**Background**

Paint plants fill 20-litre steel pails on a conveyor, and people stack them on pallets by hand. A supplier of packing equipment wants to offer these plants a hand-guided, air-powered lifting arm on a floor column, with a tool that carries a row of four pails. The arms will work two shifts and get knocked against conveyors and pallets.

**Goals**

- Carry four full pails of 30 kg, 120 kg in all. Short rows and part-filled pails must float too.
- One operator moves the row with no more than 100 N of push. Lifting speed is 0.5 m/s.
- Set pails down with their bottoms anywhere from 150 to 1,000 mm above the floor, and the row's middle anywhere from 1.3 to 2.0 m from the column's centre, all round it.
- Hold each clean, dry pail with twice the grip its weight needs.
- If the air fails, a hose bursts or a pail is lost, the arm may neither drop nor jump.
- With air on, the parked arm resists an 80 N nudge at the end of the row.
- Last 200,000 lifts a year for ten years.

**Constraints**

- Pails: 272 mm across the foot, 290 mm at the top, 310 mm over the lid, 405 mm high. They arrive 350 mm apart, centre to centre, and must fit the 1,300 mm side of a chemical pallet.
- Supply: clean, dry air at 0.5 to 0.8 MPa through G1/2. There is no electricity at the stations.
- Gaps that close under power follow ISO 13854 (25 mm for fingers).
- Floor space for the foot: 800 x 800 mm. Total mass: 600 kg at most.
- Volume: 80 a year. Factory cost: under 15,000 euros.

# The design

**Reaching over a finished stack**

Four pails weigh 1.18 kN. I estimate that another 172 kg of tool, forearm, elbow, links and cylinders rides on the lift, reckoned at the elbow. That makes 292 kg, or 2.86 kN. Fully stretched, the arm puts about 6.2 kNm on the column.

A carriage on a mast would be the simple lift. With rollers 0.5 m apart, that moment loads each set with 12 kN, and at 1% rolling resistance the operator fights some 250 N before the row moves. The limit is 100 N. So I choose a parallelogram of two 1,320 mm links on ball bearings, which also keeps the tool upright.

One straight arm would serve a single circle, not a band from 1.3 to 2.0 m. I add a vertical elbow and a 900 mm forearm. The radius is 55 + 1,320 + 195 + 900 = 2,470 mm with the links level, and 2,293 mm with them 30 degrees up. Folded 135 degrees, the elbow brings the wrist in to 1,130 mm; the row hangs 25 mm beside it. More fold would put the handlebar into the lift cylinders.

The tool hangs low under high links. Three layers on a 150 mm pallet stand 1,365 mm high. With a row at pallet level, the links are still about 1.5 m up. The pails' bottoms travel from the floor to 1,128 mm. Nuts on a stop rod set the ends of travel, and polyurethane buffers meet a slider there.

**One pressure at every height**

A counterweight 0.6 m behind the pivot would weigh 292 x 1.32 / 0.6 = 640 kg, more than the whole arm may, and it could not follow a changing load. Air can. I put the cylinders' tail pivot 132 mm under the lower link's pivot and 6 mm ahead of it. The cylinder force then stays within half a percent of ten times the load, from the floor to the top, so one pressure floats the row.

The full row needs 28.6 kN. One cylinder of 200 mm bore gives 25.1 kN at 0.8 MPa, which is too little. Two of 160 mm give 32.2 kN, and the row floats at 0.71 MPa. At the lowest supply, 0.5 MPa, they would give only 20.1 kN, so a 2:1 intensifier fills a 21-litre tank to 0.9 MPa. Lifting at 0.5 m/s takes about 1,000 l/min of free air.

Pilot-operated valves trap the air in each cylinder when the supply fails, and a cartridge in each main port shuts if a hose bursts. If the thin line joining the cylinders bursts while the air is trapped, 1 mm orifices let the arm sink at some 6 cm/s. Losing all four pails would throw the arm up with 1.18 x 10 / 2 = 5.9 kN on each rod. A one-way rod lock on the inside of each front cover holds 10 kN against that and still lets the arm sink.

**Gripping pails that must close up**

On the conveyor there are 40 mm between lids. On the pallet, four lids of 310 mm leave 60 mm for three gaps, so jaws between the pails would have 20 mm at most, both for themselves and for letting go. I grip from behind, with two oval vacuum cups on each pail. Each cup seals 83 square centimetres. At 80% vacuum a pair pulls 1,350 N, which at a friction of 0.5 holds 670 N against a pail's 294 N. Tipping takes a little of that, so I count on 2.2 times. A rubber-faced toe under the cups takes the tipping moment. On a dusty or paint-wet pail the grip falls to 1.3 times, so a 6 mm steel lip on each arm reaches 8 mm under the lid's rim. A pail that slips lands on it after 5 mm, and the cups, which pull at 42 degrees to the arm, then need 294 x 0.15 / (0.13 x 0.74) = 460 N of their pull to keep it from tipping. To let go, the tool backs off 40 mm before it rises, so that lip, toe and cups all clear the lid's rim.

The four arms run on one profile rail. The outer cylinders stroke 50 mm and the inner ones 15 mm, which makes the closed row 1,260 mm long. At 0.18 MPa each closes with 74 N, and only while two buttons are held.

**Turning all round, with air inside**

The slew runs on two taper roller bearings of 100 mm bore, 121 mm apart. The moment loads each with 51 kN at most, and standing still they carry several times that. The C45 spindle sees up to 80 MPa, where its bore widens just under the upper bearing. Eight M12 screws join it to the head and take at most 4 x 6,200 / (8 x 0.094) = 33 kN each, less than the usual preload of class 8.8. The elbow has two taper bearings of 60 mm bore, and the wrist two angular-contact bearings of 40 mm.

Rotary unions pass air through slew and wrist, so both turn endlessly. Between them one bundle lies in the lower link's trough, rises through the elbow spindle and follows the forearm. At the wrist, five tubes run down the spindle and sweep out of a window in the hub.

An 80 N nudge at the row's end asks 253 Nm of the slew, 127 Nm of the elbow and 56 Nm of the wrist. The disc brakes give about 560, 335 and 78 Nm at 0.8 MPa and a friction of 0.4, less what their return springs take. Slew and elbow share one caliper design. It floats on two sleeves, so both pads bite.

**Plate and tube for eighty arms**

Cast heads and elbows would need patterns that 80 arms a year pay back slowly. The cost limit settles it: the structure is laser-cut plate and sawn tube, mostly S355, welded, with bearing seats machined afterwards. Plates therefore stay flat or take simple folds, and the seats carry machining stock. All ten pivot housings are one turned piece, screwed into 12 mm cheeks, so a worn bearing comes out without touching a weldment. The links' pins are ground 42CrMo4. Cylinder covers, pistons and the wrist housing are machined aluminium, and the beam is an aluminium profile. Valves, unions, rail, tank and rod locks are bought.

The column is 219 x 4.5 mm tube. At the air inlet's hole it sees about 45 MPa. A swing to the other side reverses that, so the welds there and at the gussets still need a fatigue sum before release. Its 700 mm base plate spreads four M20 anchors over 620 mm, which keeps each near 5 kN. The upper link is 139.7 x 3.6 mm tube because it also carries the stop: a loaded arm lying there bends it with 2.86 kN x 0.96 m, or 54 MPa.

Of the parts reckoned so far, the forearm, 80 x 80 x 4 mm, decides the life. At set-down, 0.33 MPa leaves 0.36 kN of the arm on the pails, so each lift swings its root by (1.18 + 0.36) x 0.85 = 1.3 kNm, about 45 MPa in the tube, and more where the tube pulls on the thin wall of the root post. An 8 mm diaphragm inside the post backs the tube's top wall. I estimate 110 MPa at the weld toe, good for only some 1.3 million lifts, so the post needs a thicker wall.

**Building and opening it**

The column is anchored, levelled and grouted first. The slew unit is preloaded on the bench, joined to the air hose in the column and bolted on. Then come head, cylinders, links, elbow, forearm, wrist and tool, and last the valve cabinet and most hoses. Shim packs at the pivots take up each weldment's width. For service, the supply valve locks shut and vents, and the tank has its own drain.

**Against the brief**

- Payload: 32.2 kN at 0.8 MPa against 28.6 kN. The regulator's present 0.73 MPa gives only 29.4 kN, too close for an estimated weight, so the moving parts must be weighed and the regulator reset. Part loads are trimmed by pressure.
- Push of 100 N and 0.5 m/s: to be tested.
- Height: met, floor to 1,128 mm. The lower stop must be set to 150 mm at each site, since the pails now reach the floor first.
- Reach: met, 1,155 to 2,268 mm at the worst heights and turns of the tool, all round.
- Pallet: met, 1,260 mm.
- Grip: 2.2 times on clean, dry pails by calculation; the friction of 0.5 is to be tested. On dusty or paint-wet ones, at a friction of 0.3, it is only 1.3, so they must be wiped first. Wiping gets forgotten, so each arm has a lip under the lid's rim to catch a slipping pail. Before release a test must show that rim and lid hold when a full pail slips onto it.
- Air failure, burst hose, lost pail: provided for, to be tested. How long the vacuum outlasts the supply needs its own test. The buyer must say whether sinking at 6 cm/s is allowed.
- Nudge of 80 N: met sideways with air on. Up and down the brakes don't act: the row floats until the stop traps the air, and pushed down it then still gives a few centimetres. Unless the buyer agrees to that, the lift needs a lock that holds both ways. Without air, hand locks hold slew and elbow against smaller pushes, but the wrist is free.
- Life: missed by estimate, 1.3 million lifts against 2 million. The root post must be thickened, then tested.
- Knocks: not worked out. The arms' 2 mm tubes need a sum for a full row hitting a pallet.
- ISO 13854: met at the cylinder noses, with 25 mm. Missed by 1 mm between the lift cylinders' front covers and the lower link with the pails on the floor; the lower stop must be set at 150 mm, which leaves 26 mm. Missed at the lift's stop, where slider and buffers meet unguarded about 2 m up or higher, and between lids, which close to 5 and 10 mm. The pallet allows 20 mm at best there, so I rely on the low force and the two buttons. Before release the stop rod must get a guard that swings with it and keeps fingers out from buffer to buffer. Still to be worked out is how the slider's lugs, which travel 200 mm along the rod, pass through it without leaving a slot for fingers or a new pinch against the upper tube. Two buttons don't protect a helper's fingers, so before release the pinch between lids must also be measured, and the closing pressure and speed cut if it can injure; and the buyer must accept a harmless force in place of the 25 mm. The model still lacks this guard, and it still has the uncut closing pressure and speed.
- Foot: met, 700 mm. Mass: about 430 kg estimated, to be weighed.
- Cost: not costed, which must be done before release. The plate-and-tube weldments, the common housing and the shared caliper serve it.

design.py (build123d, millimetres) builds the pieces and their assembly, and ends with product, the parts list, where each made piece names the folder of its shop programs. Its other words: bodies: what moves as one, the first standing still; joins: how the copies of a body hold; joints: a tree, each at 0 in the pose drawn; stops: copies that meet at the end of a range; loops: pins that close a linkage; followers: pushed along until they touch; springs: their two ends; cables: drawn only; order: each copy with the way it comes from, and how far; show: about six seconds of the product at work; stands: false if it is held, hung or bolted down; mounted: what a wall, door or bench holds; pushed: stays until it is moved on; bends: pressed aside as the other moves; carries: the load of its use; yearly: how many are made in a year; spec: the ratings, loads, sizes and flows of such a product; drives: what moves each axis; tools: tool points with their payload. Part 1 of 6:

FILE: design.py
"""Column-mounted, air-balanced manipulator with a vacuum tool for a row of four pails."""

import math
from functools import cache

from build123d import *


# ---------------------------------------------------------------- pose and travel
LIFT, ELBOW_TURN, TOOL_TURN = 4, 65, 35  # links above level; forearm and beam against the links
LIFT_DOWN, LIFT_UP = -40, 30  # 1,500 mm of lift, as the nuts on the stop rod stand; this long tool reaches the floor before the lower stop
ELBOW_SWING = 135  # each way; it keeps the handlebar clear of the lift cylinders

# ---------------------------------------------------------------- threads
PITCH = {4: 0.7, 5: 0.8, 6: 1, 8: 1.25, 10: 1.5, 12: 1.75, 16: 2, 20: 1.5, 24: 1.5, 33: 1.5, 13.157: 1.337, 20.955: 1.814}
CLEAR = {4: 4.5, 5: 5.5, 6: 6.6, 8: 9, 10: 11, 12: 13.5, 16: 17.5, 20: 22}
G14, G12 = 13.157, 20.955  # ISO 228 ports G1/4 and G1/2
CORE = {d: round(d - p, 1) for d, p in PITCH.items()} | {G14: 11.8, G12: 19}

# ---------------------------------------------------------------- bearing fits, on the diameter
CUP_FIT, RING_FIT = 0.04, 0.02  # N7 in the housings
CONE_FIT, JOURNAL_FIT = 0.03, 0.01  # m5 under the fixed taper bearings and k5 on the wrist spindle
PRELOAD_FIT = -0.02  # g6 under the taper bearing that the nut draws up

# ---------------------------------------------------------------- spindle nuts: KM nut (bore, outside, height), its MB tab washer and the keyslot (width, depth)
SLEW_NUT, SLEW_TAB_T, SLEW_SLOT = (100, 130, 18), 1.75, (16, 4)
ELBOW_NUT, ELBOW_TAB_T, ELBOW_SLOT = (60, 80, 11), 1.5, (10, 3)
WRIST_NUT, WRIST_TAB_T, WRIST_SLOT = (40, 58, 9), 1.25, (8, 3)
DOWEL_D, DOWEL_L = 8, 20

# ---------------------------------------------------------------- base and column
PLATE, PLATE_T, PLATE_TURN, ANCHOR_PITCH, ANCHOR_H = 700, 15, 45, 620, 40
COLUMN_D, COLUMN_WALL, COLUMN_L = 219, 4.5, 1186
INLET_Z, INLET_D, INLET_L, INLET_PROUD = 1064, 28, 34, 4
COLUMN_BORE = COLUMN_D - 2 * COLUMN_WALL
GUSSET_T, GUSSET_H, GUSSET_FOOT, GUSSET_TOP = 6, 335, 233, 48
FLANGE_D, FLANGE_T, FLANGE_PCD = 340, 24, 285  # faced after welding, square to the slew axis
FLANGE_Z = PLATE_T + COLUMN_L + FLANGE_T

# ---------------------------------------------------------------- slew
SLEW_D, SLEW_SPIGOT, SLEW_H = 219, 12, 199
SLEW_Z = FLANGE_Z - SLEW_SPIGOT
SLEW_BEARING, SLEW_SEATS = (100, 150, 32), (42, 163)  # 32020 and its heights in the housing
SLEW_SEAL = (120, 140, 12)
SLEW_BORE, SLEW_RECESS_D, SLEW_RECESS = 140, 203, (86, 151)  # between the bearings
SLEW_MOUTH_D, SLEW_MOUTH = 180, 40  # under the lower bearing
SPINDLE_RECESS_D, SPINDLE_RECESS = 78, (40, 135)
SLEW_COVER_D, SLEW_COVER_PCD, SLEW_COVER_T, NECK_PCD = 208, 195, 3, 166
NECK_D, NECK_H = 184, 52
SLEW_DISC_D, DISC_T = 490, 6
SLEW_DISC_Z = SLEW_Z + SLEW_H
SLEW_SPINDLE_Z, SLEW_SPINDLE_BORE, SLEW_SPINDLE_PCD, SLEW_PILOT, UNION_PCD = 1232, 60, 94, 70, 78
UNION_D, UNION_WAY, STAY_D, STAY_L, STAY_DEPTH = 50, 56, 12, 9, 10  # a union's body floats, and a screw in a rubber sleeve stays it
SLEW_STAY_XY = (28, 28)
SKIRT_H, SKIRT_BORE, SKIRT_PCD, SKIRT_SCREW_TURN = 66, 187, 203, 20
SLEW_LOCK_Z, SLEW_LOCK_TURN, DRAG_Z = 1455, -20, 1448
DRAG_TURNS = [SLEW_LOCK_TURN + 60 * k for k in range(1, 6)]  # set just clear of the neck; run in and locked if the head should drag
LOCK_D, LOCK_REACH, LOCK_DROP, LOCK_R, LOCK_THREAD, LOCK_NUT_AT = 16, 156, 165, 32, 60, 26
LOCK_BUSH_FLATS, LOCK_BUSH_H = 46, 20
LOCK_NOSE_D, LOCK_NOSE_L, LOCK_PAD_D, LOCK_PAD_L, LOCK_SEAT_L, LOCK_GAP = 33, 14, 24, 14, 12, 0.3

# ---------------------------------------------------------------- disc brake of slew and elbow, from the disc's top face
PAD_D, PAD_T, PAD_INSET, PAD_GAP = 30, 6, 16, 1
BRAKE_PLATE_Z, BRAKE_PLATE_T, JAW_T = 14, 15, 12
BRIDGE_W, BRIDGE_L, BRIDGE_X = 35, 72, 36.5
BRAKE_D, BRAKE_H, BRAKE_BORE, BRAKE_DEPTH, BRAKE_PCD, BRAKE_PISTON_H = 100, 60, 70, 48, 86, 22
BRAKE_TOP = BRAKE_PLATE_Z + BRAKE_PLATE_T
JAW_TOP = -DISC_T - PAD_GAP - PAD_T
BRIDGE_H = BRAKE_PLATE_Z - JAW_TOP
BRAKE_NOSE = BRAKE_TOP + BRAKE_DEPTH - BRAKE_PISTON_H - PAD_GAP - PAD_T
SPRING_D, SPRING_WIRE, SPRING_L, SPRING_FREE = 42, 3.5, BRAKE_DEPTH - BRAKE_PISTON_H, 45
BRIDGE_HOLES = [(BRIDGE_X, y) for y in (-22, 22)]
GUIDE_X, GUIDE_Y, GUIDE_BUSH, GUIDE_BORE, GUIDE_PLAY, GUIDE_COLLAR, FLOAT = -65, 30, (18, 24, 35), 10.5, 0.1, 2, 3  # the caliper floats on two sleeves
GUIDES, GUIDE_L = [(GUIDE_X, y) for y in (-GUIDE_Y, GUIDE_Y)], GUIDE_BUSH[2] + FLOAT
SLEW_PAD_R = SLEW_DISC_D / 2 - PAD_INSET

# ---------------------------------------------------------------- head
HEAD_Z, HEAD_TOP, HEAD_REAR, HEAD_FRONT, HEAD_HALF = 1487, 2300, -175, 72, 140
HEAD_T, HEAD_R = 4, 8
HEAD_SEAM, HEAD_FRONT_T = -74, 10  # the folded shell meets the two front plates in butt welds, ground flush
HEAD_LAP_Z, HEAD_HORN_XS, HEAD_HORN_Z = 1738, (10, -10), 1850  # a front plate's edge inside its cheek, under and behind the tail pivot
FLOOR_T, FLOOR_FRONT = 20, 135
FLOOR_TOP = HEAD_Z + FLOOR_T
CHEEK_T, CHEEK_REAR, CHEEK_FRONT, CHEEK_Z = 12, -93, 118, 1730
PIVOT_X, UPPER_Z, LINK_GAP, TAIL_DROP = 55, 2100, 185, 132
LOWER_Z = UPPER_Z - LINK_GAP
TAIL_Z = LOWER_Z - TAIL_DROP
TAIL_AHEAD = 6  # of the link pivots, so that one pressure balances at every height
TIE_Z, TIE_X, TIE_D, RATING_T = 2276, -58, 25, 0.8
STOP_PIN_D, STOP_PIN_PLAY = 36, 0.05
FILTER_X, FILTER_Z, FILTER_OUT = -26, 1662, 62
FILTER_HOLES = [(x, z) for x in (-58, 76) for z in (-64, 26)]
SPARE_HOLES, SPARE_SCREWS = [(-149, 2095), (-105, 2095)], [(-152, 1820), (-110, 1820)]
WAY_D, LOW_WAY, BUNDLE_WAY = 50, (-60, 1548), (0, 1990)  # size, y and z of the hose ways

# ---------------------------------------------------------------- valve cabinet and tank
CABINET_Z, CABINET_HALF, CABINET_DEPTH, CABINET_T, CABINET_R = 1594, 230, 208, 1.5, 4
CABINET_H = HEAD_TOP - CABINET_Z
STRIP_W, STRIP_T, DOOR_T, DOOR_PITCH = 25, 6, 2, 310
SIDE_PLUG_W, SIDE_PLUG_RIM, SIDE_PLUGS, SIDE_BOLT = 26, 3, [(-361, 1612), (-361, 2282)], (-227, 1647)  # x and z on the near side
FEED_WAY_D, FEED_WAY = 20, (-225, 2130)  # behind the tank
CABINET_HOLES = [(y, z) for y in (-95, 95) for z in (1660, 2240)]
CABINET_WAYS = [(-48, -60), (-48, 40)]
INTENSIFIER_Y, INTENSIFIER_Z, INTENSIFIER_FEET, INTENSIFIER_D, INTENSIFIER_L = 62, 1810, 104, 86, 280
CABINET_VALVES = [(-55, 1800), (-55, 2130), (85, 2130), (-115, 1990), (-115, 1890),  # booster; stop, brake, set-down and load-loss valve; and the intensifier's feet
                  *[(INTENSIFIER_Y + side * INTENSIFIER_FEET / 2, INTENSIFIER_Z) for side in (-1, 1)]]
VALVE_PITCH, VALVE_T = 44, 30
TANK_D, TANK_H, TANK_X, TANK_Y, TANK_Z, TANK_BOSS, TANK_PLUG = 219, 630, -291, -355, 1603, 496, 134
TANK_LUGS, TANK_BOLTS, TANK_RIB_W, TANK_RIB_T = (150, 480), (-14, 14), 40, 5
TANK_HOLES = [(x, z) for x in TANK_BOLTS for z in TANK_LUGS]

# ---------------------------------------------------------------- pivots and links
LINK_L = 1320
PIVOT_BEARING = (35, 62, 20)  # 3007
TAIL_BEARING = (30, 62, 25)  # sealed 22206: it takes a cylinder's thrust, and follows the pin as that bends
PIVOT_SHIM, TAIL_SHIM = (35, 45, 1.5), (30, 42, 2)  # DIN 988 packs, picked to suit the width of each weldment
PIN_D, PIN_BORE, PIN_PLAY, PIN_PROUD, END_PLAY = 35.01, 35.05, 0.02, 20.5, 0.1  # 35 k5 in its bearings
BOSS_SHORT = PIVOT_SHIM[2] + END_PLAY
HOUSING_SEAT, HOUSING_D, HOUSING_FLANGE, HOUSING_PITCH, EAR_D = 72, 78, 10, 64, 15
BOSS_D, BOSS_HOLE, WASHER_D, WASHER_T = 50, 50.4, 46, 4
TUBE_D, TUBE_WALL, TUBE_OVER = 139.7, 3.6, 50
SET_SCREW_IN, SET_SCREW_TURN = 40, 45  # on the head bosses, beside the tube
LUG_X, LUG_Z, LUG_T, LUG_IN, SWIVEL_D = 359, 156, 8, 27, 30
BLOCK_W, BLOCK_R, BLOCK_REAR, BLOCK_FRONT, STOP_ROD_END = 76, 5, 30, 88, 600
BUFFER_D, BUFFER_T, STOP_DISC_T = 50, 12, 6
SLIDER_L, SLIDER_W, SLIDER_H = 40, 2 * LUG_IN - 1, 50  # between the lugs
SIDE_T, SIDE_LOW, SIDE_HIGH, CRANK_IN, CRANK_ANGLE = 6, 20, 140, 107, 17.5
LINK_HALF = CRANK_IN + CHEEK_T
SEAM_LOW, SEAM_HIGH = 1048, 1085
LINK_FLOOR_X, LINK_FLOOR_T = (190, 1030), 2
EYE_X, EYE_Z, EYE_BEARING = 1210, -64, (20, 35, 12)
EYE_SEAT = EYE_BEARING[1] - RING_FIT
NIPPLE_R, NIPPLE_TURN = 32.1, 240  # on the rim of the crank's lug, about the eye

# ---------------------------------------------------------------- lift cylinders, from the tail pin
CYLINDER_Y = CRANK_IN + CHEEK_T / 2
BORE, BARREL_WALL, BARREL_L, COVER_W, COVER_R, COVER_SPIGOT = 160, 3, 436, 166, 8, 14
REAR_AT, REAR_T, FRONT_T, NOSE_D, NOSE_L = 192, 32, 40, 62, 20
FRONT_AT = REAR_AT + REAR_T + BARREL_L
TIE_ROD_PITCH, PORT_OFF, BREATHER_OFF = 134, 52, 60
PORT_DEPTH, BURST_AT, BURST_L = 34, 14, 18  # the burst valve lies in the port, ahead of the blocking valve
STEM_D, STEM_FLATS, STEM_END = 50, 40, 32
STEM_THREAD_D, STEM_IN, STEM_OUT, STEM_NUT_H = 24, 25, 18, 12  # its thread, inside and outside the cover
ROD_D, ROD_THREAD, ROD_END, PISTON_AT, PISTON_L = 32, 20, 25, 400, 44
ROD_BAR_D, ROD_BAR_BACK, PIN_SPANNER = 8, 34, 100  # holes for a bar and a pin spanner, to hold rod and piston while they are tightened
BUSH_D, BUSH_L, WIPER = 40, 45, (32, 42, 7)
ROD_LOCK_D, ROD_LOCK_L, ROD_LOCK_W, ROD_LOCK_FLANGE, ROD_LOCK_PITCH = 90, 110, 96, 12, 80  # on the inside of the front cover
ROD_LOCK_PORT_R, ROD_LOCK_PORT_Z, ROD_LOCK_WAY = 38, 20, 4  # its air comes through the cover, from between the barrels
BRANCH_Z, BRANCH_L, ORIFICE = 18, 22, 1  # sense tee and bleed valve, which the cross line joins
CLEVIS_R, CLEVIS_BACK, CLEVIS_W, CLEVIS_SLOT, CLEVIS_THROAT = 35, 80, 44, 16.2, 44
CLEVIS_HOLES, CLEVIS_FLUTE_W, CLEVIS_FLUTE_DEPTH, CLEVIS_FLUTE_END = [(-62, y) for y in (-20, 20)], 12, 2, -52
BELLOWS_D, BELLOWS_FOLDS, CUFF_L, CUFF_DS = 92, 26, 18, (NOSE_D + 12, ROD_D + 16)

# ---------------------------------------------------------------- elbow, from its lower pivot
BRACKET_IN, BRACKET_REAR, BRACKET_FRONT, BRACKET_LOW, BRACKET_TOP = 77, -58, 122, 88, 290
WEB_X, WEB_T, SADDLE_T = 106, 5, 8
ELBOW_X, ELBOW_D, ELBOW_H, ELBOW_PCD = 195, 134, 227, 122
ELBOW_BEARING, ELBOW_SEATS, ELBOW_SEAL = (60, 110, 23.75), (25, 189), (90, 110, 12)  # 30212
ELBOW_RING_D, ELBOW_RING_T, ELBOW_DISC_D, ELBOW_COVER_T, CONDUIT_D = 170, 10, 306, 6, 40
ELBOW_LOCK_Z, ELBOW_LOCK_TURN = 168, -33
ELBOW_BORE, ELBOW_RECESS_D, ELBOW_RECESS = 102, 118, (60, 145)  # between the bearings
DRUM_D, DRUM_TRACK, DRUM_RIM, DRUM_HUB_D = 96, 26, 3, 76  # the lock's drum, under the upper bearing
ELBOW_SPINDLE_Z, ELBOW_SPINDLE_BORE, ELBOW_SPINDLE_PCD, ELBOW_PILOT = 9, 36, 68, 48
ELBOW_DISC_SCREWS = 12
TONGUE_W, TONGUE_L, BUMPER_L, BUMPER_T = 40, 110, 36, 30
ELBOW_STOP_RS, ELBOW_STOP_T, ELBOW_STOP_HOLES = (91, 120), 12, [(-104, y) for y in (-12, 12)]
FOOT_Z = ELBOW_H + ELBOW_RING_T + DISC_T + 2

# ---------------------------------------------------------------- forearm, from the underside of its foot
FOREARM_L, FOREARM_W, FOREARM_WALL, FOREARM_DIP, FOREARM_Z = 900, 80, 4, 3, 57
FOOT_T, ROOT_W, ROOT_H, ROOT_WALL, TIP_W, TIP_H, TIP_WALL = 12, 100, 124, 6, 90, 96, 4
TIP_Z, TIP_FLANGE_D, TIP_FLANGE_T = -45, 160, 10
TIP_HOLES = [(x, y) for x in (-34, 34) for y in (-59, 59)]
TIP_DOWELS = [(x, 0) for x in (-64, 64)]
FOREARM_WAY, HOSE_WAY, HOSE_WAY_Z, UNION_SCREW_Z = 36, 14, 101, 22
DIAPHRAGM_T, DIAPHRAGM_PLAY, DIAPHRAGM_WAY, DIAPHRAGM_ACCESS = 8, 0.4, 22, 18
DIAPHRAGM_Z = FOREARM_Z + (FOREARM_W - FOREARM_WALL - DIAPHRAGM_T) / 2

# ---------------------------------------------------------------- wrist, from the underside of its housing
WRIST_D, WRIST_H, WRIST_FLANGE_T, WRIST_PCD, WRIST_DISC_D, WRIST_DISC_T = 112, 160, 18, 97, 188, 6
WRIST_BEARING, WRIST_SEATS, WRIST_SEAL = (40, 80, 18), (17, 117), (62, 80, 10)  # 7208
WRIST_SPINDLE_Z, WRIST_SPINDLE_L, HUB_PCD = -23, 180, 44
HUB_D, HUB_H, HUB_RECESS, HUB_FLANGE_D, HUB_FLANGE_T, HUB_PORT_Z = 76, 129, 4, 190, 18, 80
HUB_WAY, HUB_SINK_D, HUB_SINK, HUB_PILOT, HUB_PILOT_H, HUB_DOWEL = 22, 14, 65, 66, 4, (82, 0)
HUB_WINDOW_W, HUB_WINDOW_H, HUB_WINDOW_Z, HUB_BEND_R = 18, 50, 87, 32  # the tubes sweep out through it on this radius
TOOL_PCD, WRIST_BRAKE_R, WRIST_BRAKE_TURN, WRIST_BRAKE_D, WRIST_BRAKE_BORE, WRIST_BRAKE_L = 120, 78, 150, 75, 63, 108

# ---------------------------------------------------------------- tool: x along the row, heights from the floor
DROP_D, DROP_WALL, DROP_FLANGE_D, DROP_FLANGE_T, DROP_FOOT_T, RIB_T = 88.9, 2.6, 200, 10, 10, 5
BEAM_L, BEAM_W, BEAM_H, BEAM_Z, BEAM_WALL, BEAM_DECK = 1380, 60, 80, 1166, 6, 8
BEAM_TOP = BEAM_Z + BEAM_H
BEAM_HOLES = [(x, y) for x in (-88, 88) for y in (-18, 18)]
BEAM_GROOVE_Z, BEAM_GROOVE_W, BEAM_GROOVE_DEPTH, GROOVE_SCREW_X, CAP_HOLE_D, CAP_HOLES = 49, 8, 2, 625, 8, [(-12, 6), (12, -20)]
RAIL_L, RAIL_W, RAIL_H, RAIL_PITCH, CARRIAGE_H = 1260, 20, 17.5, 60, 30  # profile rail size 20
RAIL_XS = [RAIL_PITCH * k for k in range(-10, 11)]
CARRIAGE_HOLES = [(x, y) for x in (-18, 18) for y in (-16, 16)]
PAIL_PITCH, PAIL_D, PAIL_FOOT_D, PAIL_H, PAIL_Y, PAIL_Z = 350, 290, 272, 405, 25, 560
PAIL_KG = 30  # 20 litres of paint, with the pail
ARM_XS = [PAIL_PITCH * k for k in (-1.5, -0.5, 0.5, 1.5)]
ARM_W, ARM_WALL, ARM_Y, ARM_ROOT_Z, ARM_KNEE_Z, ARM_SLOPE, ARM_HEEL = 40, 2, -235, 1192, 700, 25, 42
SLED_W, SLED_T, SLED_R, SLED_FRONT, SLED_REAR, SLED_H = 66, 10, 12, -46, 82, 98
SLED_Z = BEAM_Z - CARRIAGE_H - SLED_T
TOE_Z, TOE_T, TOE_SPAN = 605, 6, 50
LIP_Z, LIP_T, LIP_R, LIP_HALF = 931, 6, 147, 45  # its top lies 5 under the lid's rim, which overhangs it by 8
FACING_T, FACING_LEG, FACING_WALL, FACING_SPAN = 4, 5, 1.5, 44
CUP_Z, CUP_TURN, CUP_T, CUP_W, CUP_L, CUP_PORT = 738, 42, 27, 60, 165, 28
CLIP_X, CLIP_Y, CLIP_Z = 34, -243, 900
CUP_BAR_W, CUP_BAR_T, CUP_BAR_R, CUP_BAR_OVER, CUP_BLOCK, CUP_BLOCK_SCREWS = 24, 6, 7, 14, (24, 25, 90), (62, 80)
PUSH_Y, PUSH_Z, PUSH_LUG_T, PUSH_NOSE, PUSH_BODY, STROKES = 64, 1190, 6, 22, 70, (50, 15, 15, 50)
ROD_NUT_H, FINGER_GAP = 5, 25  # with the row closed, rod nut and cylinder nose leave a finger's room to ISO 13854
ANGLE_W, ANGLE_T, ANGLE_L, ANGLE_HOLES, NOSE_HOLE = 56, 5, 40, (20, 38), 22.5
FEELER_Y, FEELER_L, FEELER_W, FEELER_T, FEELER_D, STEM_L, STEM_THREAD = 100, 640, 40, 8, 20, 312, 70
FEELER_Z = PAIL_Z + PAIL_H + 2
TRUSS_IN, HANDLE_Y, HANDLE_Z, HANDLE_L, HANDLE_D, HANDLE_WALL = 13, -385, 1275, 760, 26.9, 2
HANDLE_PLAY = 0.7  # of the valves on the painted bar
GRIP_BOX, GRIP_BOX_Z = (195, 262, 100), 1577
BALANCE_BOX, BALANCE_BOX_Z, LID_H, BOX_WALL = (200, 305, 125), 1838, 22, 3
LID_SINK, LID_NOTCH = 7, 17
BOX_PLATE_HOLES = [(x, y) for x in (-54, 54) for y in (-85, 85)]
BACK_PLATE_T, BACK_PLATE_HOLES = 2, [(x, y) for x in (-80, 80) for y in (-120, 30)]
VALVE_PLATE_T, VALVE_PLATE_INSET = 6, 10
CLAMP_Z, CLAMP_H, CLAMP_W, CLAMP_T, CLAMP_GAP, STANDOFF_D, STANDOFF_L = 1760, 66, 124, 57, 1, 18, 42
CLAMP_HOLES = [(x, y) for x in (-53, 53) for y in (-18, 18)]
BUTTON_XS, INDICATOR_XS = (-54, -18, 18, 54), (-45, 0, 45)
MAST_Y, MAST_Z, MAST_L, MAST_T, MAST_HOLES = -72, 1930, 320, 5, (12, 34)
SENSOR_HOLES, SENSOR_T, SENSOR_NOSE, SENSOR_WAY = (276, 298), 15, MAST_L + 5, -16
WHISKER_W, WHISKER_T, WHISKER_L, WHISKER_ROOT, WHISKER_TURN = 4, 0.3, 68, 10, -40  # a spring leaf across the wrist's turn, cut to reach 5 past the forearm's underside
EJECTOR_X, EJECTOR_PITCH = 495, 126

# ---------------------------------------------------------------- pilot valves in the two boxes: width, length, push-in ports in rows of two, and bonnet
COLLET_D, COLLET_H, COLLET_PITCH, BONNET_D, BONNET_H = 12, 6, 14, 26, 24
REGULATOR, RELAY = (54, 56, "out in", True), (54, 56, "in1 in2 in3 in4 in out", True)
CHANGEOVER, THRESHOLD = (32, 56, "out on pilot off"), (32, 56, "out in pilot")
MEMORY, PITCHER, TRIMMER = (32, 56, "out set reset in"), (32, 56, "rod close cap open in"), (32, 56, "down up out low high")
PAIL_BLOCK, VOLUME = (50, 84, "any off vac1 vac2 vac3 vac4 out1 out2 out3 out4 on"), (46, 90, "out in")
GRIP_VALVES = {"reducer": (REGULATOR, -56, 42), "brake": (CHANGEOVER, 0, 42), "delay": (THRESHOLD, 56, 42),
               "pitch": (PITCHER, -56, -42), "vacuum": (MEMORY, 0, -42), "low-air": (THRESHOLD, 56, -42)}
BALANCE_VALVES = {"loaded": (REGULATOR, 60, 100), "empty": (REGULATOR, 60, 38), "set-down": (REGULATOR, 60, -24),
                  "volume": (VOLUME, 0, 70), "trim": (TRIMMER, 0, -14), "reset": (THRESHOLD, -22, -84), "selector": (CHANGEOVER, 22, -84),
                  "pails": (PAIL_BLOCK, -60, -8), "relay": (RELAY, -60, 69)}


def sin(angle):
    return math.sin(math.radians(angle))


def cos(angle):
    return math.cos(math.radians(angle))


def tan(angle):
    return math.tan(math.radians(angle))


def turned(x, z, angle):
    """A point of a link, with the link raised by angle."""
    return x * cos(angle) - z * sin(angle), x * sin(angle) + z * cos(angle)


def pail_r(z):
    """The pail's radius at this height above its bottom."""
    return (PAIL_FOOT_D + (PAIL_D - PAIL_FOOT_D) * z / PAIL_H) / 2


def reach(point, drop, angle, ahead=0):
    """Length and slope from a pivot that lies under and ahead of a link's pivot to a point of the link."""
    x, z = turned(*point, angle)
    return math.hypot(x - ahead, z + drop), math.degrees(math.atan2(z + drop, x - ahead))


SLEW_SHOULDER = SLEW_Z + SLEW_SEATS[1] + SLEW_BEARING[2] - SLEW_SPINDLE_Z
ELBOW_SHOULDER = ELBOW_SEATS[1] + ELBOW_BEARING[2] - ELBOW_SPINDLE_Z
WRIST_SHOULDER = WRIST_SEATS[0] - WRIST_SPINDLE_Z
DRUM_Z = ELBOW_LOCK_Z - DRUM_TRACK / 2 - DRUM_RIM
SLEW_STEP, ELBOW_STEP = SLEW_SHOULDER - SLEW_BEARING[2] - 2, DRUM_Z - ELBOW_SPINDLE_Z - 2  # where the tight seat begins
SLEW_THREAD, ELBOW_THREAD, WRIST_THREAD, RELIEF = 22, 16, 22, 4  # on the spindles, for their nuts
CYLINDER_L, CYLINDER_RISE = reach((EYE_X, EYE_Z), TAIL_DROP, LIFT, TAIL_AHEAD)
STROKE = [reach((EYE_X, EYE_Z), TAIL_DROP, a, TAIL_AHEAD)[0] - CYLINDER_L for a in (LIFT_DOWN, LIFT_UP)]
SWIVEL_AT, STOP_RISE = reach((LUG_X, LUG_Z), UPPER_Z - TIE_Z, LIFT)
SWIVEL_ENDS = [reach((LUG_X, LUG_Z), UPPER_Z - TIE_Z, a)[0] for a in (LIFT_UP, LIFT_DOWN)]
ROD_L = round(CYLINDER_L) - CLEVIS_BACK - PISTON_AT - PISTON_L
ROD_AT = CYLINDER_L - CLEVIS_BACK - ROD_L
BELLOWS_L = CYLINDER_L - CLEVIS_BACK - CUFF_L - FRONT_AT - FRONT_T
FOREARM_RUN = FOREARM_L - (ROOT_W + TIP_W) / 2
WRIST_Z = LOWER_Z + LINK_L * sin(LIFT) + BRACKET_LOW + FOOT_Z + TIP_Z - WRIST_H
HUB_Z = WRIST_Z + WRIST_SPINDLE_Z + HUB_RECESS - HUB_H
DROP_L = HUB_Z - DROP_FLANGE_T - BEAM_TOP - DROP_FOOT_T
ARM_BEND_Z = ARM_ROOT_Z - (SLED_FRONT - ARM_Y) * tan(ARM_SLOPE)
ARM_TUBES = {  # centre-line length, and the mitres at start and end
    "shoulder": ((SLED_FRONT - ARM_Y) / cos(ARM_SLOPE), -ARM_SLOPE, (90 - ARM_SLOPE) / 2),
    "upright": (ARM_BEND_Z - ARM_KNEE_Z, -(90 - ARM_SLOPE) / 2, ARM_HEEL / 2),
    "heel": ((ARM_KNEE_Z - TOE_Z - TOE_T) / cos(ARM_HEEL), -ARM_HEEL / 2, -ARM_HEEL)}
CUP_R = round(pail_r(CUP_Z - PAIL_Z)) + CUP_T
TOE_R = round(pail_r(TOE_Z - PAIL_Z)) + FACING_T
CUP_BAR_BACK = PAIL_Y - ARM_Y - ARM_W / 2 - CUP_BLOCK[1] - CUP_BAR_T
CUP_BAR_HALF = (CUP_R / cos(CUP_TURN) - CUP_BAR_BACK) / tan(CUP_TURN)
CUP_BAR_LEG = (CUP_R * sin(CUP_TURN) - CUP_BAR_HALF) / cos(CUP_TURN) + CUP_BAR_OVER
PUSH_REACH = PUSH_NOSE + FINGER_GAP + ROD_NUT_H + PUSH_LUG_T / 2  # from a cylinder's angle to the middle of its arm, with the row closed
PUSH_TIP = ANGLE_T + PUSH_REACH + PUSH_LUG_T / 2 + ROD_NUT_H + 3
ANGLE_XS = [abs(x) - stroke - PUSH_REACH for x, stroke in zip(ARM_XS, STROKES)]
BALANCE_BOX_X = CLAMP_GAP + CLAMP_T + STANDOFF_L + BACK_PLATE_T
VALVE_PLATE_TOP = BOX_WALL + VALVE_PLATE_T

UP, DOWN = (Align.CENTER, Align.CENTER, Align.MIN), (Align.CENTER, Align.CENTER, Align.MAX)
CUT = Mode.SUBTRACT


# ================================================================ sketches and features
def outline(points, plane=Plane.XY):
    """A closed sketch. A third number rounds that corner, or chamfers it if it is negative."""
    with BuildSketch(plane) as sketch:
        with BuildLine():
            Polyline(*[p[:2] for p in points], close=True)
        face = make_face(mode=Mode.PRIVATE).face()
        add(face if face.normal_at().Z > 0 else -face)
        for x, y, size in (p for p in points if len(p) > 2):
            corner = sketch.vertices().sort_by_distance((x, y, 0))[0]
            fillet(corner, size) if size > 0 else chamfer(corner, -size)
    return sketch.sketch


def half(points):
    """The half section of a turned piece, as radius and height."""
    return outline(points, Plane.XZ)


def sleeve(bore, d, length, edge=0.5, z=0):
    """The half section of a plain ring, or of a pin if it has no bore."""
    inner = (-edge,) * bool(bore and edge)
    outer = (-edge,) * bool(edge)
    return half([(bore / 2, z, *inner), (d / 2, z, *outer), (d / 2, z + length, *outer), (bore / 2, z + length, *inner)])


def box_section(width, wall):
    with BuildSketch() as sketch:
        RectangleRounded(width, width, 2 * wall)
        RectangleRounded(width - 2 * wall, width - 2 * wall, wall, mode=CUT)
    return sketch.sketch


def circle(pcd, count, start=0):
    return [(pcd / 2 * cos(start + 360 * k / count), pcd / 2 * sin(start + 360 * k / count)) for k in range(count)]


def square(pitch, other=None):
    return [(x * pitch / 2, y * (other or pitch) / 2) for x in (-1, 1) for y in (-1, 1)]


def facing(x, y, z, way):
    """A place whose z axis points that way."""
    return Location(Plane((x, y, z), z_dir=way))


def above(points, z):
    return [Pos(x, y, z) for x, y in points]


def below(points, z):
    return [Pos(x, y, z) * Rot(180, 0, 0) for x, y in points]


def radial(r, z, turns):
    return [Rot(0, 0, a) * Pos(r, 0, z) * Rot(0, 90, 0) for a in turns]


def holes(d, places, depth):
    with Locations(*places):
        Cylinder(d / 2, depth, align=DOWN, mode=CUT)


def through(d, points, thickness):
    holes(d, above(points, thickness), thickness)


def blind(d, places, depth):
    """A drilled hole that ends in the drill's point."""
    holes(d, places, depth)
    with Locations(*[p * Pos(0, 0, -depth) for p in places]):
        Cone(0, d / 2, d / 2 / tan(59), align=DOWN, mode=CUT)


def tapped(d, places, depth):
    """A blind thread, drilled three pitches deeper."""
    blind(CORE[d], places, depth + math.ceil(3 * PITCH[d]))
    holes(d, places, depth)


def countersunk(d, points, thickness):
    """Holes for ISO 10642 screws."""
    with Locations(*above(points, thickness)):
        Cone(d / 2, 1.12 * d, 0.62 * d, align=DOWN, mode=CUT)
    through(CLEAR[d], points, thickness)


def mitre(z, angle, keep):
    """A saw cut through the axis at z."""
    split(bisect_by=Plane((0, 0, z), z_dir=(-sin(angle), 0, cos(angle))), keep=keep)


def rod_end(z, way, d=ROD_THREAD, length=ROD_END):
    """Shoulder, relief and a thread of 1.5 pitch, from z outward."""
    r = d / 2
    return [(r - 1.2, z), (r - 1.2, z + RELIEF * way), (r, z + RELIEF * way), (r, z + length * way, -1.2), (0, z + length * way)][::way]


def keyslot(d, slot, start, end):
    """An end-milled slot along a spindle, on its +x side; the cutter runs from start to end."""
    width, depth = slot
    with BuildSketch(Plane.YZ.offset(d / 2 - depth)) as sketch, Locations((0, (start + end) / 2)):
        SlotCenterToCenter(abs(end - start), width, rotation=90)
    extrude(sketch.sketch, depth + 1, mode=CUT)


# ================================================================ base and column
def make_base_plate():
    """It is levelled on steel shims until the column flange is true to 0.5 mm a metre, and then grouted."""
    with BuildPart() as plate:
        with BuildSketch():
            RectangleRounded(PLATE, PLATE, 12)
        extrude(amount=PLATE_T)
        through(CLEAR[20], square(ANCHOR_PITCH), PLATE_T)
        through(COLUMN_BORE - 14, [(0, 0)], PLATE_T)  # opens the column
    return plate.part


def make_column():
    with BuildPart() as column:
        revolve(sleeve(COLUMN_BORE, COLUMN_D, COLUMN_L, 0), Axis.Z)
        holes(INLET_D + 0.3, radial(COLUMN_D / 2, INLET_Z - PLATE_T, [180]), 2 * COLUMN_WALL)
    return column.part


def make_inlet_socket():
    with BuildPart() as socket:  # G1/2 right through
        revolve(half([(G12 / 2, 0), (INLET_D / 2, 0, -1), (INLET_D / 2, INLET_L, -1), (G12 / 2, INLET_L)]), Axis.Z)
    return socket.part


def make_gusset():
    with BuildPart() as gusset:
        extrude(outline([(65, 0), (GUSSET_FOOT, 0), (GUSSET_FOOT, 12), (GUSSET_TOP, GUSSET_H, 10), (0, GUSSET_H), (0, 110)]), GUSSET_T)
    return gusset.part


def flange(bore):
    with BuildPart() as ring:
        Cylinder(FLANGE_D / 2, FLANGE_T, align=UP)
        through(bore, [(0, 0)], FLANGE_T)
        through(CLEAR[16], circle(FLANGE_PCD, 6, PLATE_TURN), FLANGE_T)
    return ring.part


def make_column_flange():
    return flange(COLUMN_BORE)


def make_slew_flange():
    return flange(SLEW_D + 0.3)


# ================================================================ slew
def make_slew_housing():
    seat, width = SLEW_BEARING[1] - CUP_FIT, SLEW_BEARING[2]
    low, high = SLEW_SEATS[0] + width, SLEW_SEATS[1]
    spigot = COLUMN_BORE / 2 - 0.25
    with BuildPart() as housing:
        revolve(half([(SLEW_MOUTH_D / 2, 0, -1), (spigot, 0, -1.5), (spigot, SLEW_SPIGOT), (SLEW_D / 2, SLEW_SPIGOT), (SLEW_D / 2, SLEW_H, -1),
                      (seat / 2, SLEW_H, -1), (seat / 2, high), (SLEW_BORE / 2, high), (SLEW_BORE / 2, low), (seat / 2, low),
                      (seat / 2, SLEW_MOUTH, -1), (SLEW_MOUTH_D / 2, SLEW_MOUTH)]), Axis.Z)
        revolve(sleeve(0, SLEW_RECESS_D, SLEW_RECESS[1] - SLEW_RECESS[0], 0, SLEW_RECESS[0]), Axis.Z, mode=CUT)
        tapped(8, above(circle(NECK_PCD, 6), SLEW_H), 16)
        tapped(6, below(circle(SLEW_COVER_PCD, 4, 45), 0), 14)
    return housing.part


def make_slew_disc():
    with BuildPart() as disc:
        Cylinder(SLEW_DISC_D / 2, DISC_T, align=UP)
        through(SLEW_BEARING[1] + 0.3, [(0, 0)], DISC_T)
        through(CLEAR[8], circle(NECK_PCD, 6), DISC_T)
        through(26, [(-SLEW_PAD_R - x, y) for x, y in GUIDES], DISC_T)  # the caliper's sleeves and screws pass here
    return disc.part


def make_slew_neck():
    """Clamps the disc, holds the seal, and is the drum for the lock and drag screws."""
    pilot, seal = SLEW_BEARING[1] / 2 - 0.08, SLEW_SEAL[1] / 2
    with BuildPart() as neck:
        revolve(half([(67, -DISC_T - 3), (pilot, -DISC_T - 3, -1), (pilot, 0), (NECK_D / 2, 0, -1), (NECK_D / 2, NECK_H, -1),
                      (seal, NECK_H, -1), (seal, NECK_H - SLEW_SEAL[2]), (67, NECK_H - SLEW_SEAL[2])]), Axis.Z)
        through(CLEAR[8], circle(NECK_PCD, 6), NECK_H)
    return neck.part


def journals(bearing):
    """Radii of a spindle under its fixed and its sliding inner ring."""
    return (bearing[0] + CONE_FIT) / 2, (bearing[0] + PRELOAD_FIT) / 2


def make_slew_spindle():
    (journal, slide), collar, top = journals(SLEW_BEARING), SLEW_SEAL[0] / 2, HEAD_Z - SLEW_SPINDLE_Z
    with BuildPart() as spindle:  # M100 x 2 on its lower end
        revolve(half([(SLEW_SPINDLE_BORE / 2, 0), (slide, 0, -1.5), (slide, SLEW_THREAD), (slide - 1.5, SLEW_THREAD), (slide - 1.5, SLEW_THREAD + RELIEF),
                      (slide, SLEW_THREAD + RELIEF), (slide, SLEW_STEP - 1), (journal, SLEW_STEP),
                      (journal, SLEW_SHOULDER), (collar, SLEW_SHOULDER, -1), (collar, top, -1), (SLEW_PILOT / 2 - 0.03, top),
                      (SLEW_PILOT / 2 - 0.03, top + 6, -1), (SLEW_SPINDLE_BORE / 2, top + 6)]), Axis.Z)
        revolve(sleeve(0, SPINDLE_RECESS_D, SPINDLE_RECESS[1] - SPINDLE_RECESS[0], 0, SPINDLE_RECESS[0]), Axis.Z, mode=CUT)
        tapped(12, above(circle(SLEW_SPINDLE_PCD, 8, 22.5), top), 24)
        tapped(6, below(circle(UNION_PCD, 4), 0), 12)
        keyslot(SLEW_BEARING[0], SLEW_SLOT, 0, SLEW_THREAD + 2)
    return spindle.part


def make_slew_cover():
    """The union's body hangs clear in its middle, and the sleeve of its torque screw passes beside it."""
    with BuildPart() as cover:
        Cylinder(SLEW_COVER_D / 2, SLEW_COVER_T, align=UP)
        through(UNION_WAY, [(0, 0)], SLEW_COVER_T)
        through(STAY_D, [SLEW_STAY_XY], SLEW_COVER_T)
        through(CLEAR[6], circle(SLEW_COVER_PCD, 4, 45), SLEW_COVER_T)
    return cover.part


def make_skirt():
    low = HEAD_Z - SKIRT_H
    with BuildPart() as skirt:
        revolve(sleeve(SKIRT_BORE, SLEW_D, SKIRT_H, 1), Axis.Z)
        tapped(8, above(circle(SKIRT_PCD, 4, SKIRT_SCREW_TURN), SKIRT_H), 18)
        holes(LOCK_NOSE_D, radial(SLEW_D / 2, SLEW_LOCK_Z - low, [SLEW_LOCK_TURN]), 20)
        holes(12, radial(SLEW_D / 2, DRAG_Z - low, DRAG_TURNS), 20)
    return skirt.part


def make_lock_bush():
    """Its nose, M33 x 1.5, guides a friction pad; the handle's M16 thread runs in its hexagon and presses the pad on the drum."""
    seat = LOCK_SEAT_L - LOCK_NOSE_L
    with BuildPart() as bush:
        add(hexagon(LOCK_BUSH_FLATS, LOCK_BUSH_H))
        revolve(half([*rod_end(0, -1, LOCK_NOSE_D, LOCK_NOSE_L), (0, 0)]), Axis.Z)
        revolve(half([(0, -LOCK_NOSE_L), (LOCK_PAD_D / 2 + 0.1, -LOCK_NOSE_L), (LOCK_PAD_D / 2 + 0.1, seat), (LOCK_D / 2, seat), (LOCK_D / 2, LOCK_BUSH_H), (0, LOCK_BUSH_H)]), Axis.Z, mode=CUT)
    return bush.part


def make_lock_handle():
    with BuildPart() as handle:  # M16 on its tip
        with BuildLine(Plane.XZ):
            FilletPolyline((0, 0), (LOCK_REACH, 0), (LOCK_REACH, -LOCK_DROP), radius=LOCK_R)
        with BuildSketch(Plane.YZ):
            Circle(LOCK_D / 2)
        sweep()
    return handle.part


# ================================================================ disc brake
def make_brake_plate():
    """The piston's reaction lifts the whole caliper until the jaw's pad bites too; released, it drops back by its weight."""
    nose = BRIDGE_X + BRIDGE_W / 2
    side = [(nose, BRIDGE_L / 2, 4), (18, 53, 20), (-24, 53, 20), (GUIDE_X - 18, GUIDE_Y + 18, 16)]
    with BuildPart() as plate:
        extrude(outline(side + [(x, -y, r) for x, y, r in side[::-1]]), BRAKE_PLATE_T)
        through(PAD_D + 0.4, [(0, 0)], BRAKE_PLATE_T)
        through(6, circle(BRAKE_PCD, 4), BRAKE_PLATE_T)
        through(10, BRIDGE_HOLES, BRAKE_PLATE_T)
        through(GUIDE_BUSH[1], GUIDES, BRAKE_PLATE_T)
    return plate.part


def make_brake_bridge():
    with BuildPart() as bridge:
        with Locations((BRIDGE_X, 0)):
            Box(BRIDGE_W, BRIDGE_L, BRIDGE_H, align=UP)
        through(CLEAR[10], BRIDGE_HOLES, BRIDGE_H)
    return bridge.part


def make_guide_sleeve():
    """Its collar lies under z = 0, and ends the caliper's travel."""
    bore, r, collar = GUIDE_BORE / 2, (GUIDE_BUSH[0] - GUIDE_PLAY) / 2, GUIDE_BUSH[1] / 2
    with BuildPart() as guide:
        revolve(half([(bore, -GUIDE_COLLAR), (collar, -GUIDE_COLLAR, -0.5), (collar, 0), (r, 0), (r, GUIDE_L, -0.5), (bore, GUIDE_L)]), Axis.Z)
    return guide.part


def make_brake_jaw():
    side = [(BRIDGE_X + BRIDGE_W / 2, BRIDGE_L / 2, 4), (12, BRIDGE_L / 2, 10), (-18, 16, 10)]
    with BuildPart() as jaw:
        extrude(outline(side + [(x, -y, r) for x, y, r in side[::-1]]), JAW_T)
        through(CLEAR[10], BRIDGE_HOLES, JAW_T)
    return jaw.part


def make_brake_cylinder():
    with BuildPart() as cylinder:
        revolve(half([(BRAKE_BORE / 2, 0, -1.5), (BRAKE_D / 2, 0, -1), (BRAKE_D / 2, BRAKE_H, -2), (G14 / 2, BRAKE_H), (G14 / 2, BRAKE_DEPTH + 2),
                      (25, BRAKE_DEPTH + 2), (25, BRAKE_DEPTH), (BRAKE_BORE / 2, BRAKE_DEPTH)]), Axis.Z)
        through(CLEAR[6], circle(BRAKE_PCD, 4), BRAKE_H)
    return cylinder.part


def make_brake_piston():
    r, root, z = BRAKE_BORE / 2 - 0.05, BRAKE_BORE / 2 - 2.5, BRAKE_NOSE
    with BuildPart() as piston:
        revolve(half([(0, 0), (PAD_D / 2, 0, -0.5), (PAD_D / 2, z), (r, z, -0.5), (r, z + 9), (root, z + 9), (root, z + 13), (r, z + 13),
                      (r, z + BRAKE_PISTON_H, -1), (0, z + BRAKE_PISTON_H)]), Axis.Z)
    return piston.part


def make_brake_spring():
    with BuildPart() as spring:
        revolve(sleeve(SPRING_D - 2 * SPRING_WIRE, SPRING_D, SPRING_L, 0), Axis.Z)
    return spring.part


POST_W, POST_L, POST_H = 22, 2 * GUIDE_Y + 22, HEAD_Z - SLEW_DISC_Z - DISC_T - BRAKE_PLATE_Z - GUIDE_L


def make_brake_post():
    with BuildPart() as post:
        Box(POST_W, POST_L, POST_H, align=UP)
        through(10, [(0, y) for _, y in GUIDES], POST_H)
    return post.part


# ================================================================ head
def make_head_floor():
    y, r = HEAD_HALF, HEAD_R + HEAD_T
    with BuildPart() as floor:
        extrude(outline([(HEAD_REAR, -y, r), (FLOOR_FRONT, -y, -45), (FLOOR_FRONT, y, -45), (HEAD_REAR, y, r)]), FLOOR_T)
        through(SLEW_PILOT, [(0, 0)], FLOOR_T)
        through(CLEAR[12], circle(SLEW_SPINDLE_PCD, 8, 22.5), FLOOR_T)
        through(CLEAR[8], circle(SKIRT_PCD, 4, SKIRT_SCREW_TURN), FLOOR_T)
    return floor.part


def channel(depth, width, t, r):
    """A folded U that opens toward +x, its back on x = 0."""
    return outline([(depth, -width), (0, -width, r + t), (0, width, r + t), (depth, width), (depth, width - t), (t, width - t, r), (t, t - width, r), (depth, t - width)])


def valve_holes(centres):
    return [(x, y + way * VALVE_PITCH / 2) for x, y in centres for way in (-1, 1)]


def make_head_shell():
    """Its origin is the lower edge of the back."""
    back = lambda points: [facing(0, y, z - FLOOR_TOP, (-1, 0, 0)) for y, z in points]
    side = lambda points: [facing(x - HEAD_REAR, -HEAD_HALF, z - FLOOR_TOP, (0, -1, 0)) for x, z in points]
    with BuildPart() as shell:
        extrude(channel(HEAD_SEAM - HEAD_REAR, HEAD_HALF, HEAD_T, HEAD_R), HEAD_TOP - FLOOR_TOP)
        holes(WAY_D, back([LOW_WAY, BUNDLE_WAY]), HEAD_T)
        holes(CLEAR[8], back(CABINET_HOLES) + side(SPARE_SCREWS), HEAD_T)
        holes(CLEAR[5], back(valve_holes(CABINET_VALVES)), HEAD_T)
        holes(CLEAR[6], side(SPARE_HOLES), HEAD_T)
        holes(6, side([(FILTER_X + x, FILTER_Z + z) for x, z in FILTER_HOLES[:2]]), HEAD_T)
    return shell.part


def make_head_front():
    """Leads the arm's moment from a cheek down to the floor, through 7 mm fillet welds, and a bevel weld where it lies flush with the floor's edge.
    Its origin is the slew axis, on the floor."""
    lap, horn = HEAD_LAP_Z - FLOOR_TOP, HEAD_HORN_Z - FLOOR_TOP
    with BuildPart() as front:
        extrude(outline([(HEAD_SEAM, 0), (HEAD_FRONT, 0), (HEAD_FRONT, lap), (HEAD_HORN_XS[0], lap, 20), (HEAD_HORN_XS[1], horn), (HEAD_SEAM, horn)]), HEAD_FRONT_T)
        through(6, [(FILTER_X + x, FILTER_Z + z - FLOOR_TOP) for x, z in FILTER_HOLES[2:]], HEAD_FRONT_T)
    return front.part


def pivot_seat(x, y, turn=0):
    """Bore and screw holes for a pivot housing."""
    through(HOUSING_SEAT, [(x, y)], CHEEK_T)
    through(6, [(x + u, y + v) for u, v in circle(HOUSING_PITCH * math.sqrt(2), 4, 45 + turn)], CHEEK_T)


def make_head_cheek():
    """Its origin is the upper link's pivot."""
    rear, front, low, top = CHEEK_REAR - PIVOT_X, CHEEK_FRONT - PIVOT_X, CHEEK_Z - UPPER_Z, HEAD_TOP - UPPER_Z
    with BuildPart() as cheek:
        extrude(outline([(rear, low, 4), (front, low, -26), (front, top, -24), (rear, top)]), CHEEK_T)
        for x, z in ((0, UPPER_Z), (0, LOWER_Z), (TAIL_AHEAD, TAIL_Z)):
            pivot_seat(x, z - UPPER_Z)
        through(CLEAR[8], [(TIE_X - PIVOT_X, TIE_Z - UPPER_Z)], CHEEK_T)
        through(STOP_PIN_D, [(0, TIE_Z - UPPER_Z)], CHEEK_T)
    return cheek.part

def make_head_pad():
    with BuildPart() as pad:
        with BuildSketch():
            RectangleRounded(32, 40, 3)
        extrude(amount=HEAD_T)
    return pad.part


def make_rating_plate():
    with BuildPart() as plate:
        with BuildSketch():
            RectangleRounded(68, 80, 2)
        extrude(amount=RATING_T)
    return plate.part


def end_tapped_pin(d, length):
    with BuildPart() as pin:
        revolve(sleeve(0, d, length, 1), Axis.Z)
        tapped(8, above([(0, 0)], length) + below([(0, 0)], 0), 12 if length < 100 else 18)
    return pin.part


def make_tie_bar():
    return end_tapped_pin(TIE_D, 2 * HEAD_HALF)


STOP_PIN_L = 2 * (HEAD_HALF + CHEEK_T) - 0.4


def make_stop_pin():
    """Passes through both cheeks, and takes 20 kN when the loaded arm lies on its stop."""
    return end_tapped_pin(STOP_PIN_D - STOP_PIN_PLAY, STOP_PIN_L)


def make_end_washer():
    with BuildPart() as washer:
        revolve(sleeve(CLEAR[8], WASHER_D, WASHER_T), Axis.Z)
    return washer.part


# ================================================================ valve cabinet
def make_cabinet_shell():
    """Its origin is the lower edge of the wall that lies on the head; x points to the door."""
    back = lambda points: [facing(0, -y, z - CABINET_Z, (-1, 0, 0)) for y, z in points]
    side = lambda points: [facing(HEAD_REAR - x, CABINET_HALF, z - CABINET_Z, (0, 1, 0)) for x, z in points]
    with BuildPart() as shell:
        extrude(channel(CABINET_DEPTH, CABINET_HALF, CABINET_T, CABINET_R), CABINET_H)
        holes(WAY_D, back([BUNDLE_WAY]), CABINET_T)
        holes(CLEAR[8], back(CABINET_HOLES), CABINET_T)
        holes(CLEAR[5], back(valve_holes(CABINET_VALVES)), CABINET_T)
        holes(CLEAR[8], side([(TANK_X + x, TANK_Z + z) for x, z in TANK_HOLES] + [SIDE_BOLT]), CABINET_T)
        holes(FEED_WAY_D, side([FEED_WAY]), CABINET_T)
        with BuildSketch(*side(SIDE_PLUGS)):
            RectangleRounded(SIDE_PLUG_W - 2 * SIDE_PLUG_RIM, SIDE_PLUG_W - 2 * SIDE_PLUG_RIM, SIDE_PLUG_RIM)
        extrude(amount=-CABINET_T, mode=CUT)
    return shell.part


def make_cabinet_end():
    y = CABINET_HALF - CABINET_T
    with BuildPart() as end:
        extrude(outline([(-CABINET_DEPTH, -y), (-CABINET_T, -y, CABINET_R + 0.5), (-CABINET_T, y, CABINET_R + 0.5), (-CABINET_DEPTH, y)]), CABINET_T)
        through(WAY_D, CABINET_WAYS, CABINET_T)
    return end.part


DOOR_Y = CABINET_HALF - CABINET_T - STRIP_W / 2
DOOR_HOLES = [(x, k * DOOR_PITCH) for x in (-DOOR_Y, DOOR_Y) for k in (-1, 0, 1)]


def make_cabinet_strip():
    with BuildPart() as strip:
        Box(STRIP_W, CABINET_H - 2 * CABINET_T, STRIP_T, align=UP)
        through(6, [(0, y) for _, y in DOOR_HOLES[:3]], STRIP_T)
    return strip.part


def make_tank_rib():
    """Backs the cabinet's thin side behind a lug of the tank; its origin lies between the two bolts."""
    door, wall = HEAD_REAR - CABINET_DEPTH + STRIP_T - TANK_X, HEAD_REAR - CABINET_T - CABINET_R - 1 - TANK_X
    with BuildPart() as rib:
        with Locations((door, 0)):
            Box(wall - door, TANK_RIB_W, TANK_RIB_T, align=(Align.MIN, Align.CENTER, Align.MIN))
        through(CLEAR[8], [(x, 0) for x in TANK_BOLTS], TANK_RIB_T)
    return rib.part


def make_cabinet_door():
    with BuildPart() as door:
        with BuildSketch():
            RectangleRounded(2 * CABINET_HALF, CABINET_H, 3)
        extrude(amount=DOOR_T)
        through(CLEAR[6], DOOR_HOLES, DOOR_T)
    return door.part


# ================================================================ pivots
def housing_outline():
    with BuildSketch() as star:
        Circle(HOUSING_D / 2)
        for turn in (45, 135):
            SlotCenterToCenter(HOUSING_PITCH * math.sqrt(2), EAR_D, rotation=turn)
        fillet([v for v in star.vertices() if math.hypot(v.X, v.Y) < HOUSING_D / 2 + 0.1 and min(abs(v.X), abs(v.Y)) > 1], 5.5)
    return star.sketch


def make_pivot_housing():
    seat, width = PIVOT_BEARING[1] - RING_FIT, PIVOT_BEARING[2]
    top, spigot = CHEEK_T + HOUSING_FLANGE, HOUSING_SEAT / 2 - 0.025
    with BuildPart() as housing:
        extrude(housing_outline().moved(Pos(0, 0, CHEEK_T)), HOUSING_FLANGE)
        revolve(half([(0, 0), (spigot, 0, -1), (spigot, CHEEK_T), (0, CHEEK_T)]), Axis.Z)
        revolve(half([(0, 0), (seat / 2 + 0.8, 0), (seat / 2, 0.8), (seat / 2, width), (28, width), (28, top), (0, top)]), Axis.Z, mode=CUT)
        through(CLEAR[6], square(HOUSING_PITCH), top)
    return housing.part


def link_pin(inside):
    with BuildPart() as pin:
        revolve(sleeve(0, PIN_D, 2 * (inside + PIN_PROUD), 1), Axis.Z)
    return pin.part


def make_head_pin():
    return link_pin(HEAD_HALF)


def make_upper_elbow_pin():
    return link_pin(BRACKET_IN)


def make_lower_elbow_pin():
    return link_pin(CRANK_IN)


TAIL_PIN_L = 2 * (HEAD_HALF + PIVOT_BEARING[2]) - 0.4
TAIL_JOURNAL_D, TAIL_JOURNAL_L = TAIL_BEARING[0] + JOURNAL_FIT, TAIL_BEARING[2] + TAIL_SHIM[2] + 1


def make_tail_pin():
    end = [(0, 0), (TAIL_JOURNAL_D / 2, 0, -1), (TAIL_JOURNAL_D / 2, TAIL_JOURNAL_L), (PIN_D / 2, TAIL_JOURNAL_L, -1)]
    with BuildPart() as pin:
        revolve(half(end + [(r, TAIL_PIN_L - z, *edge) for r, z, *edge in end[::-1]]), Axis.Z)
        tapped(8, above([(0, 0)], TAIL_PIN_L) + below([(0, 0)], 0), 18)
    return pin.part
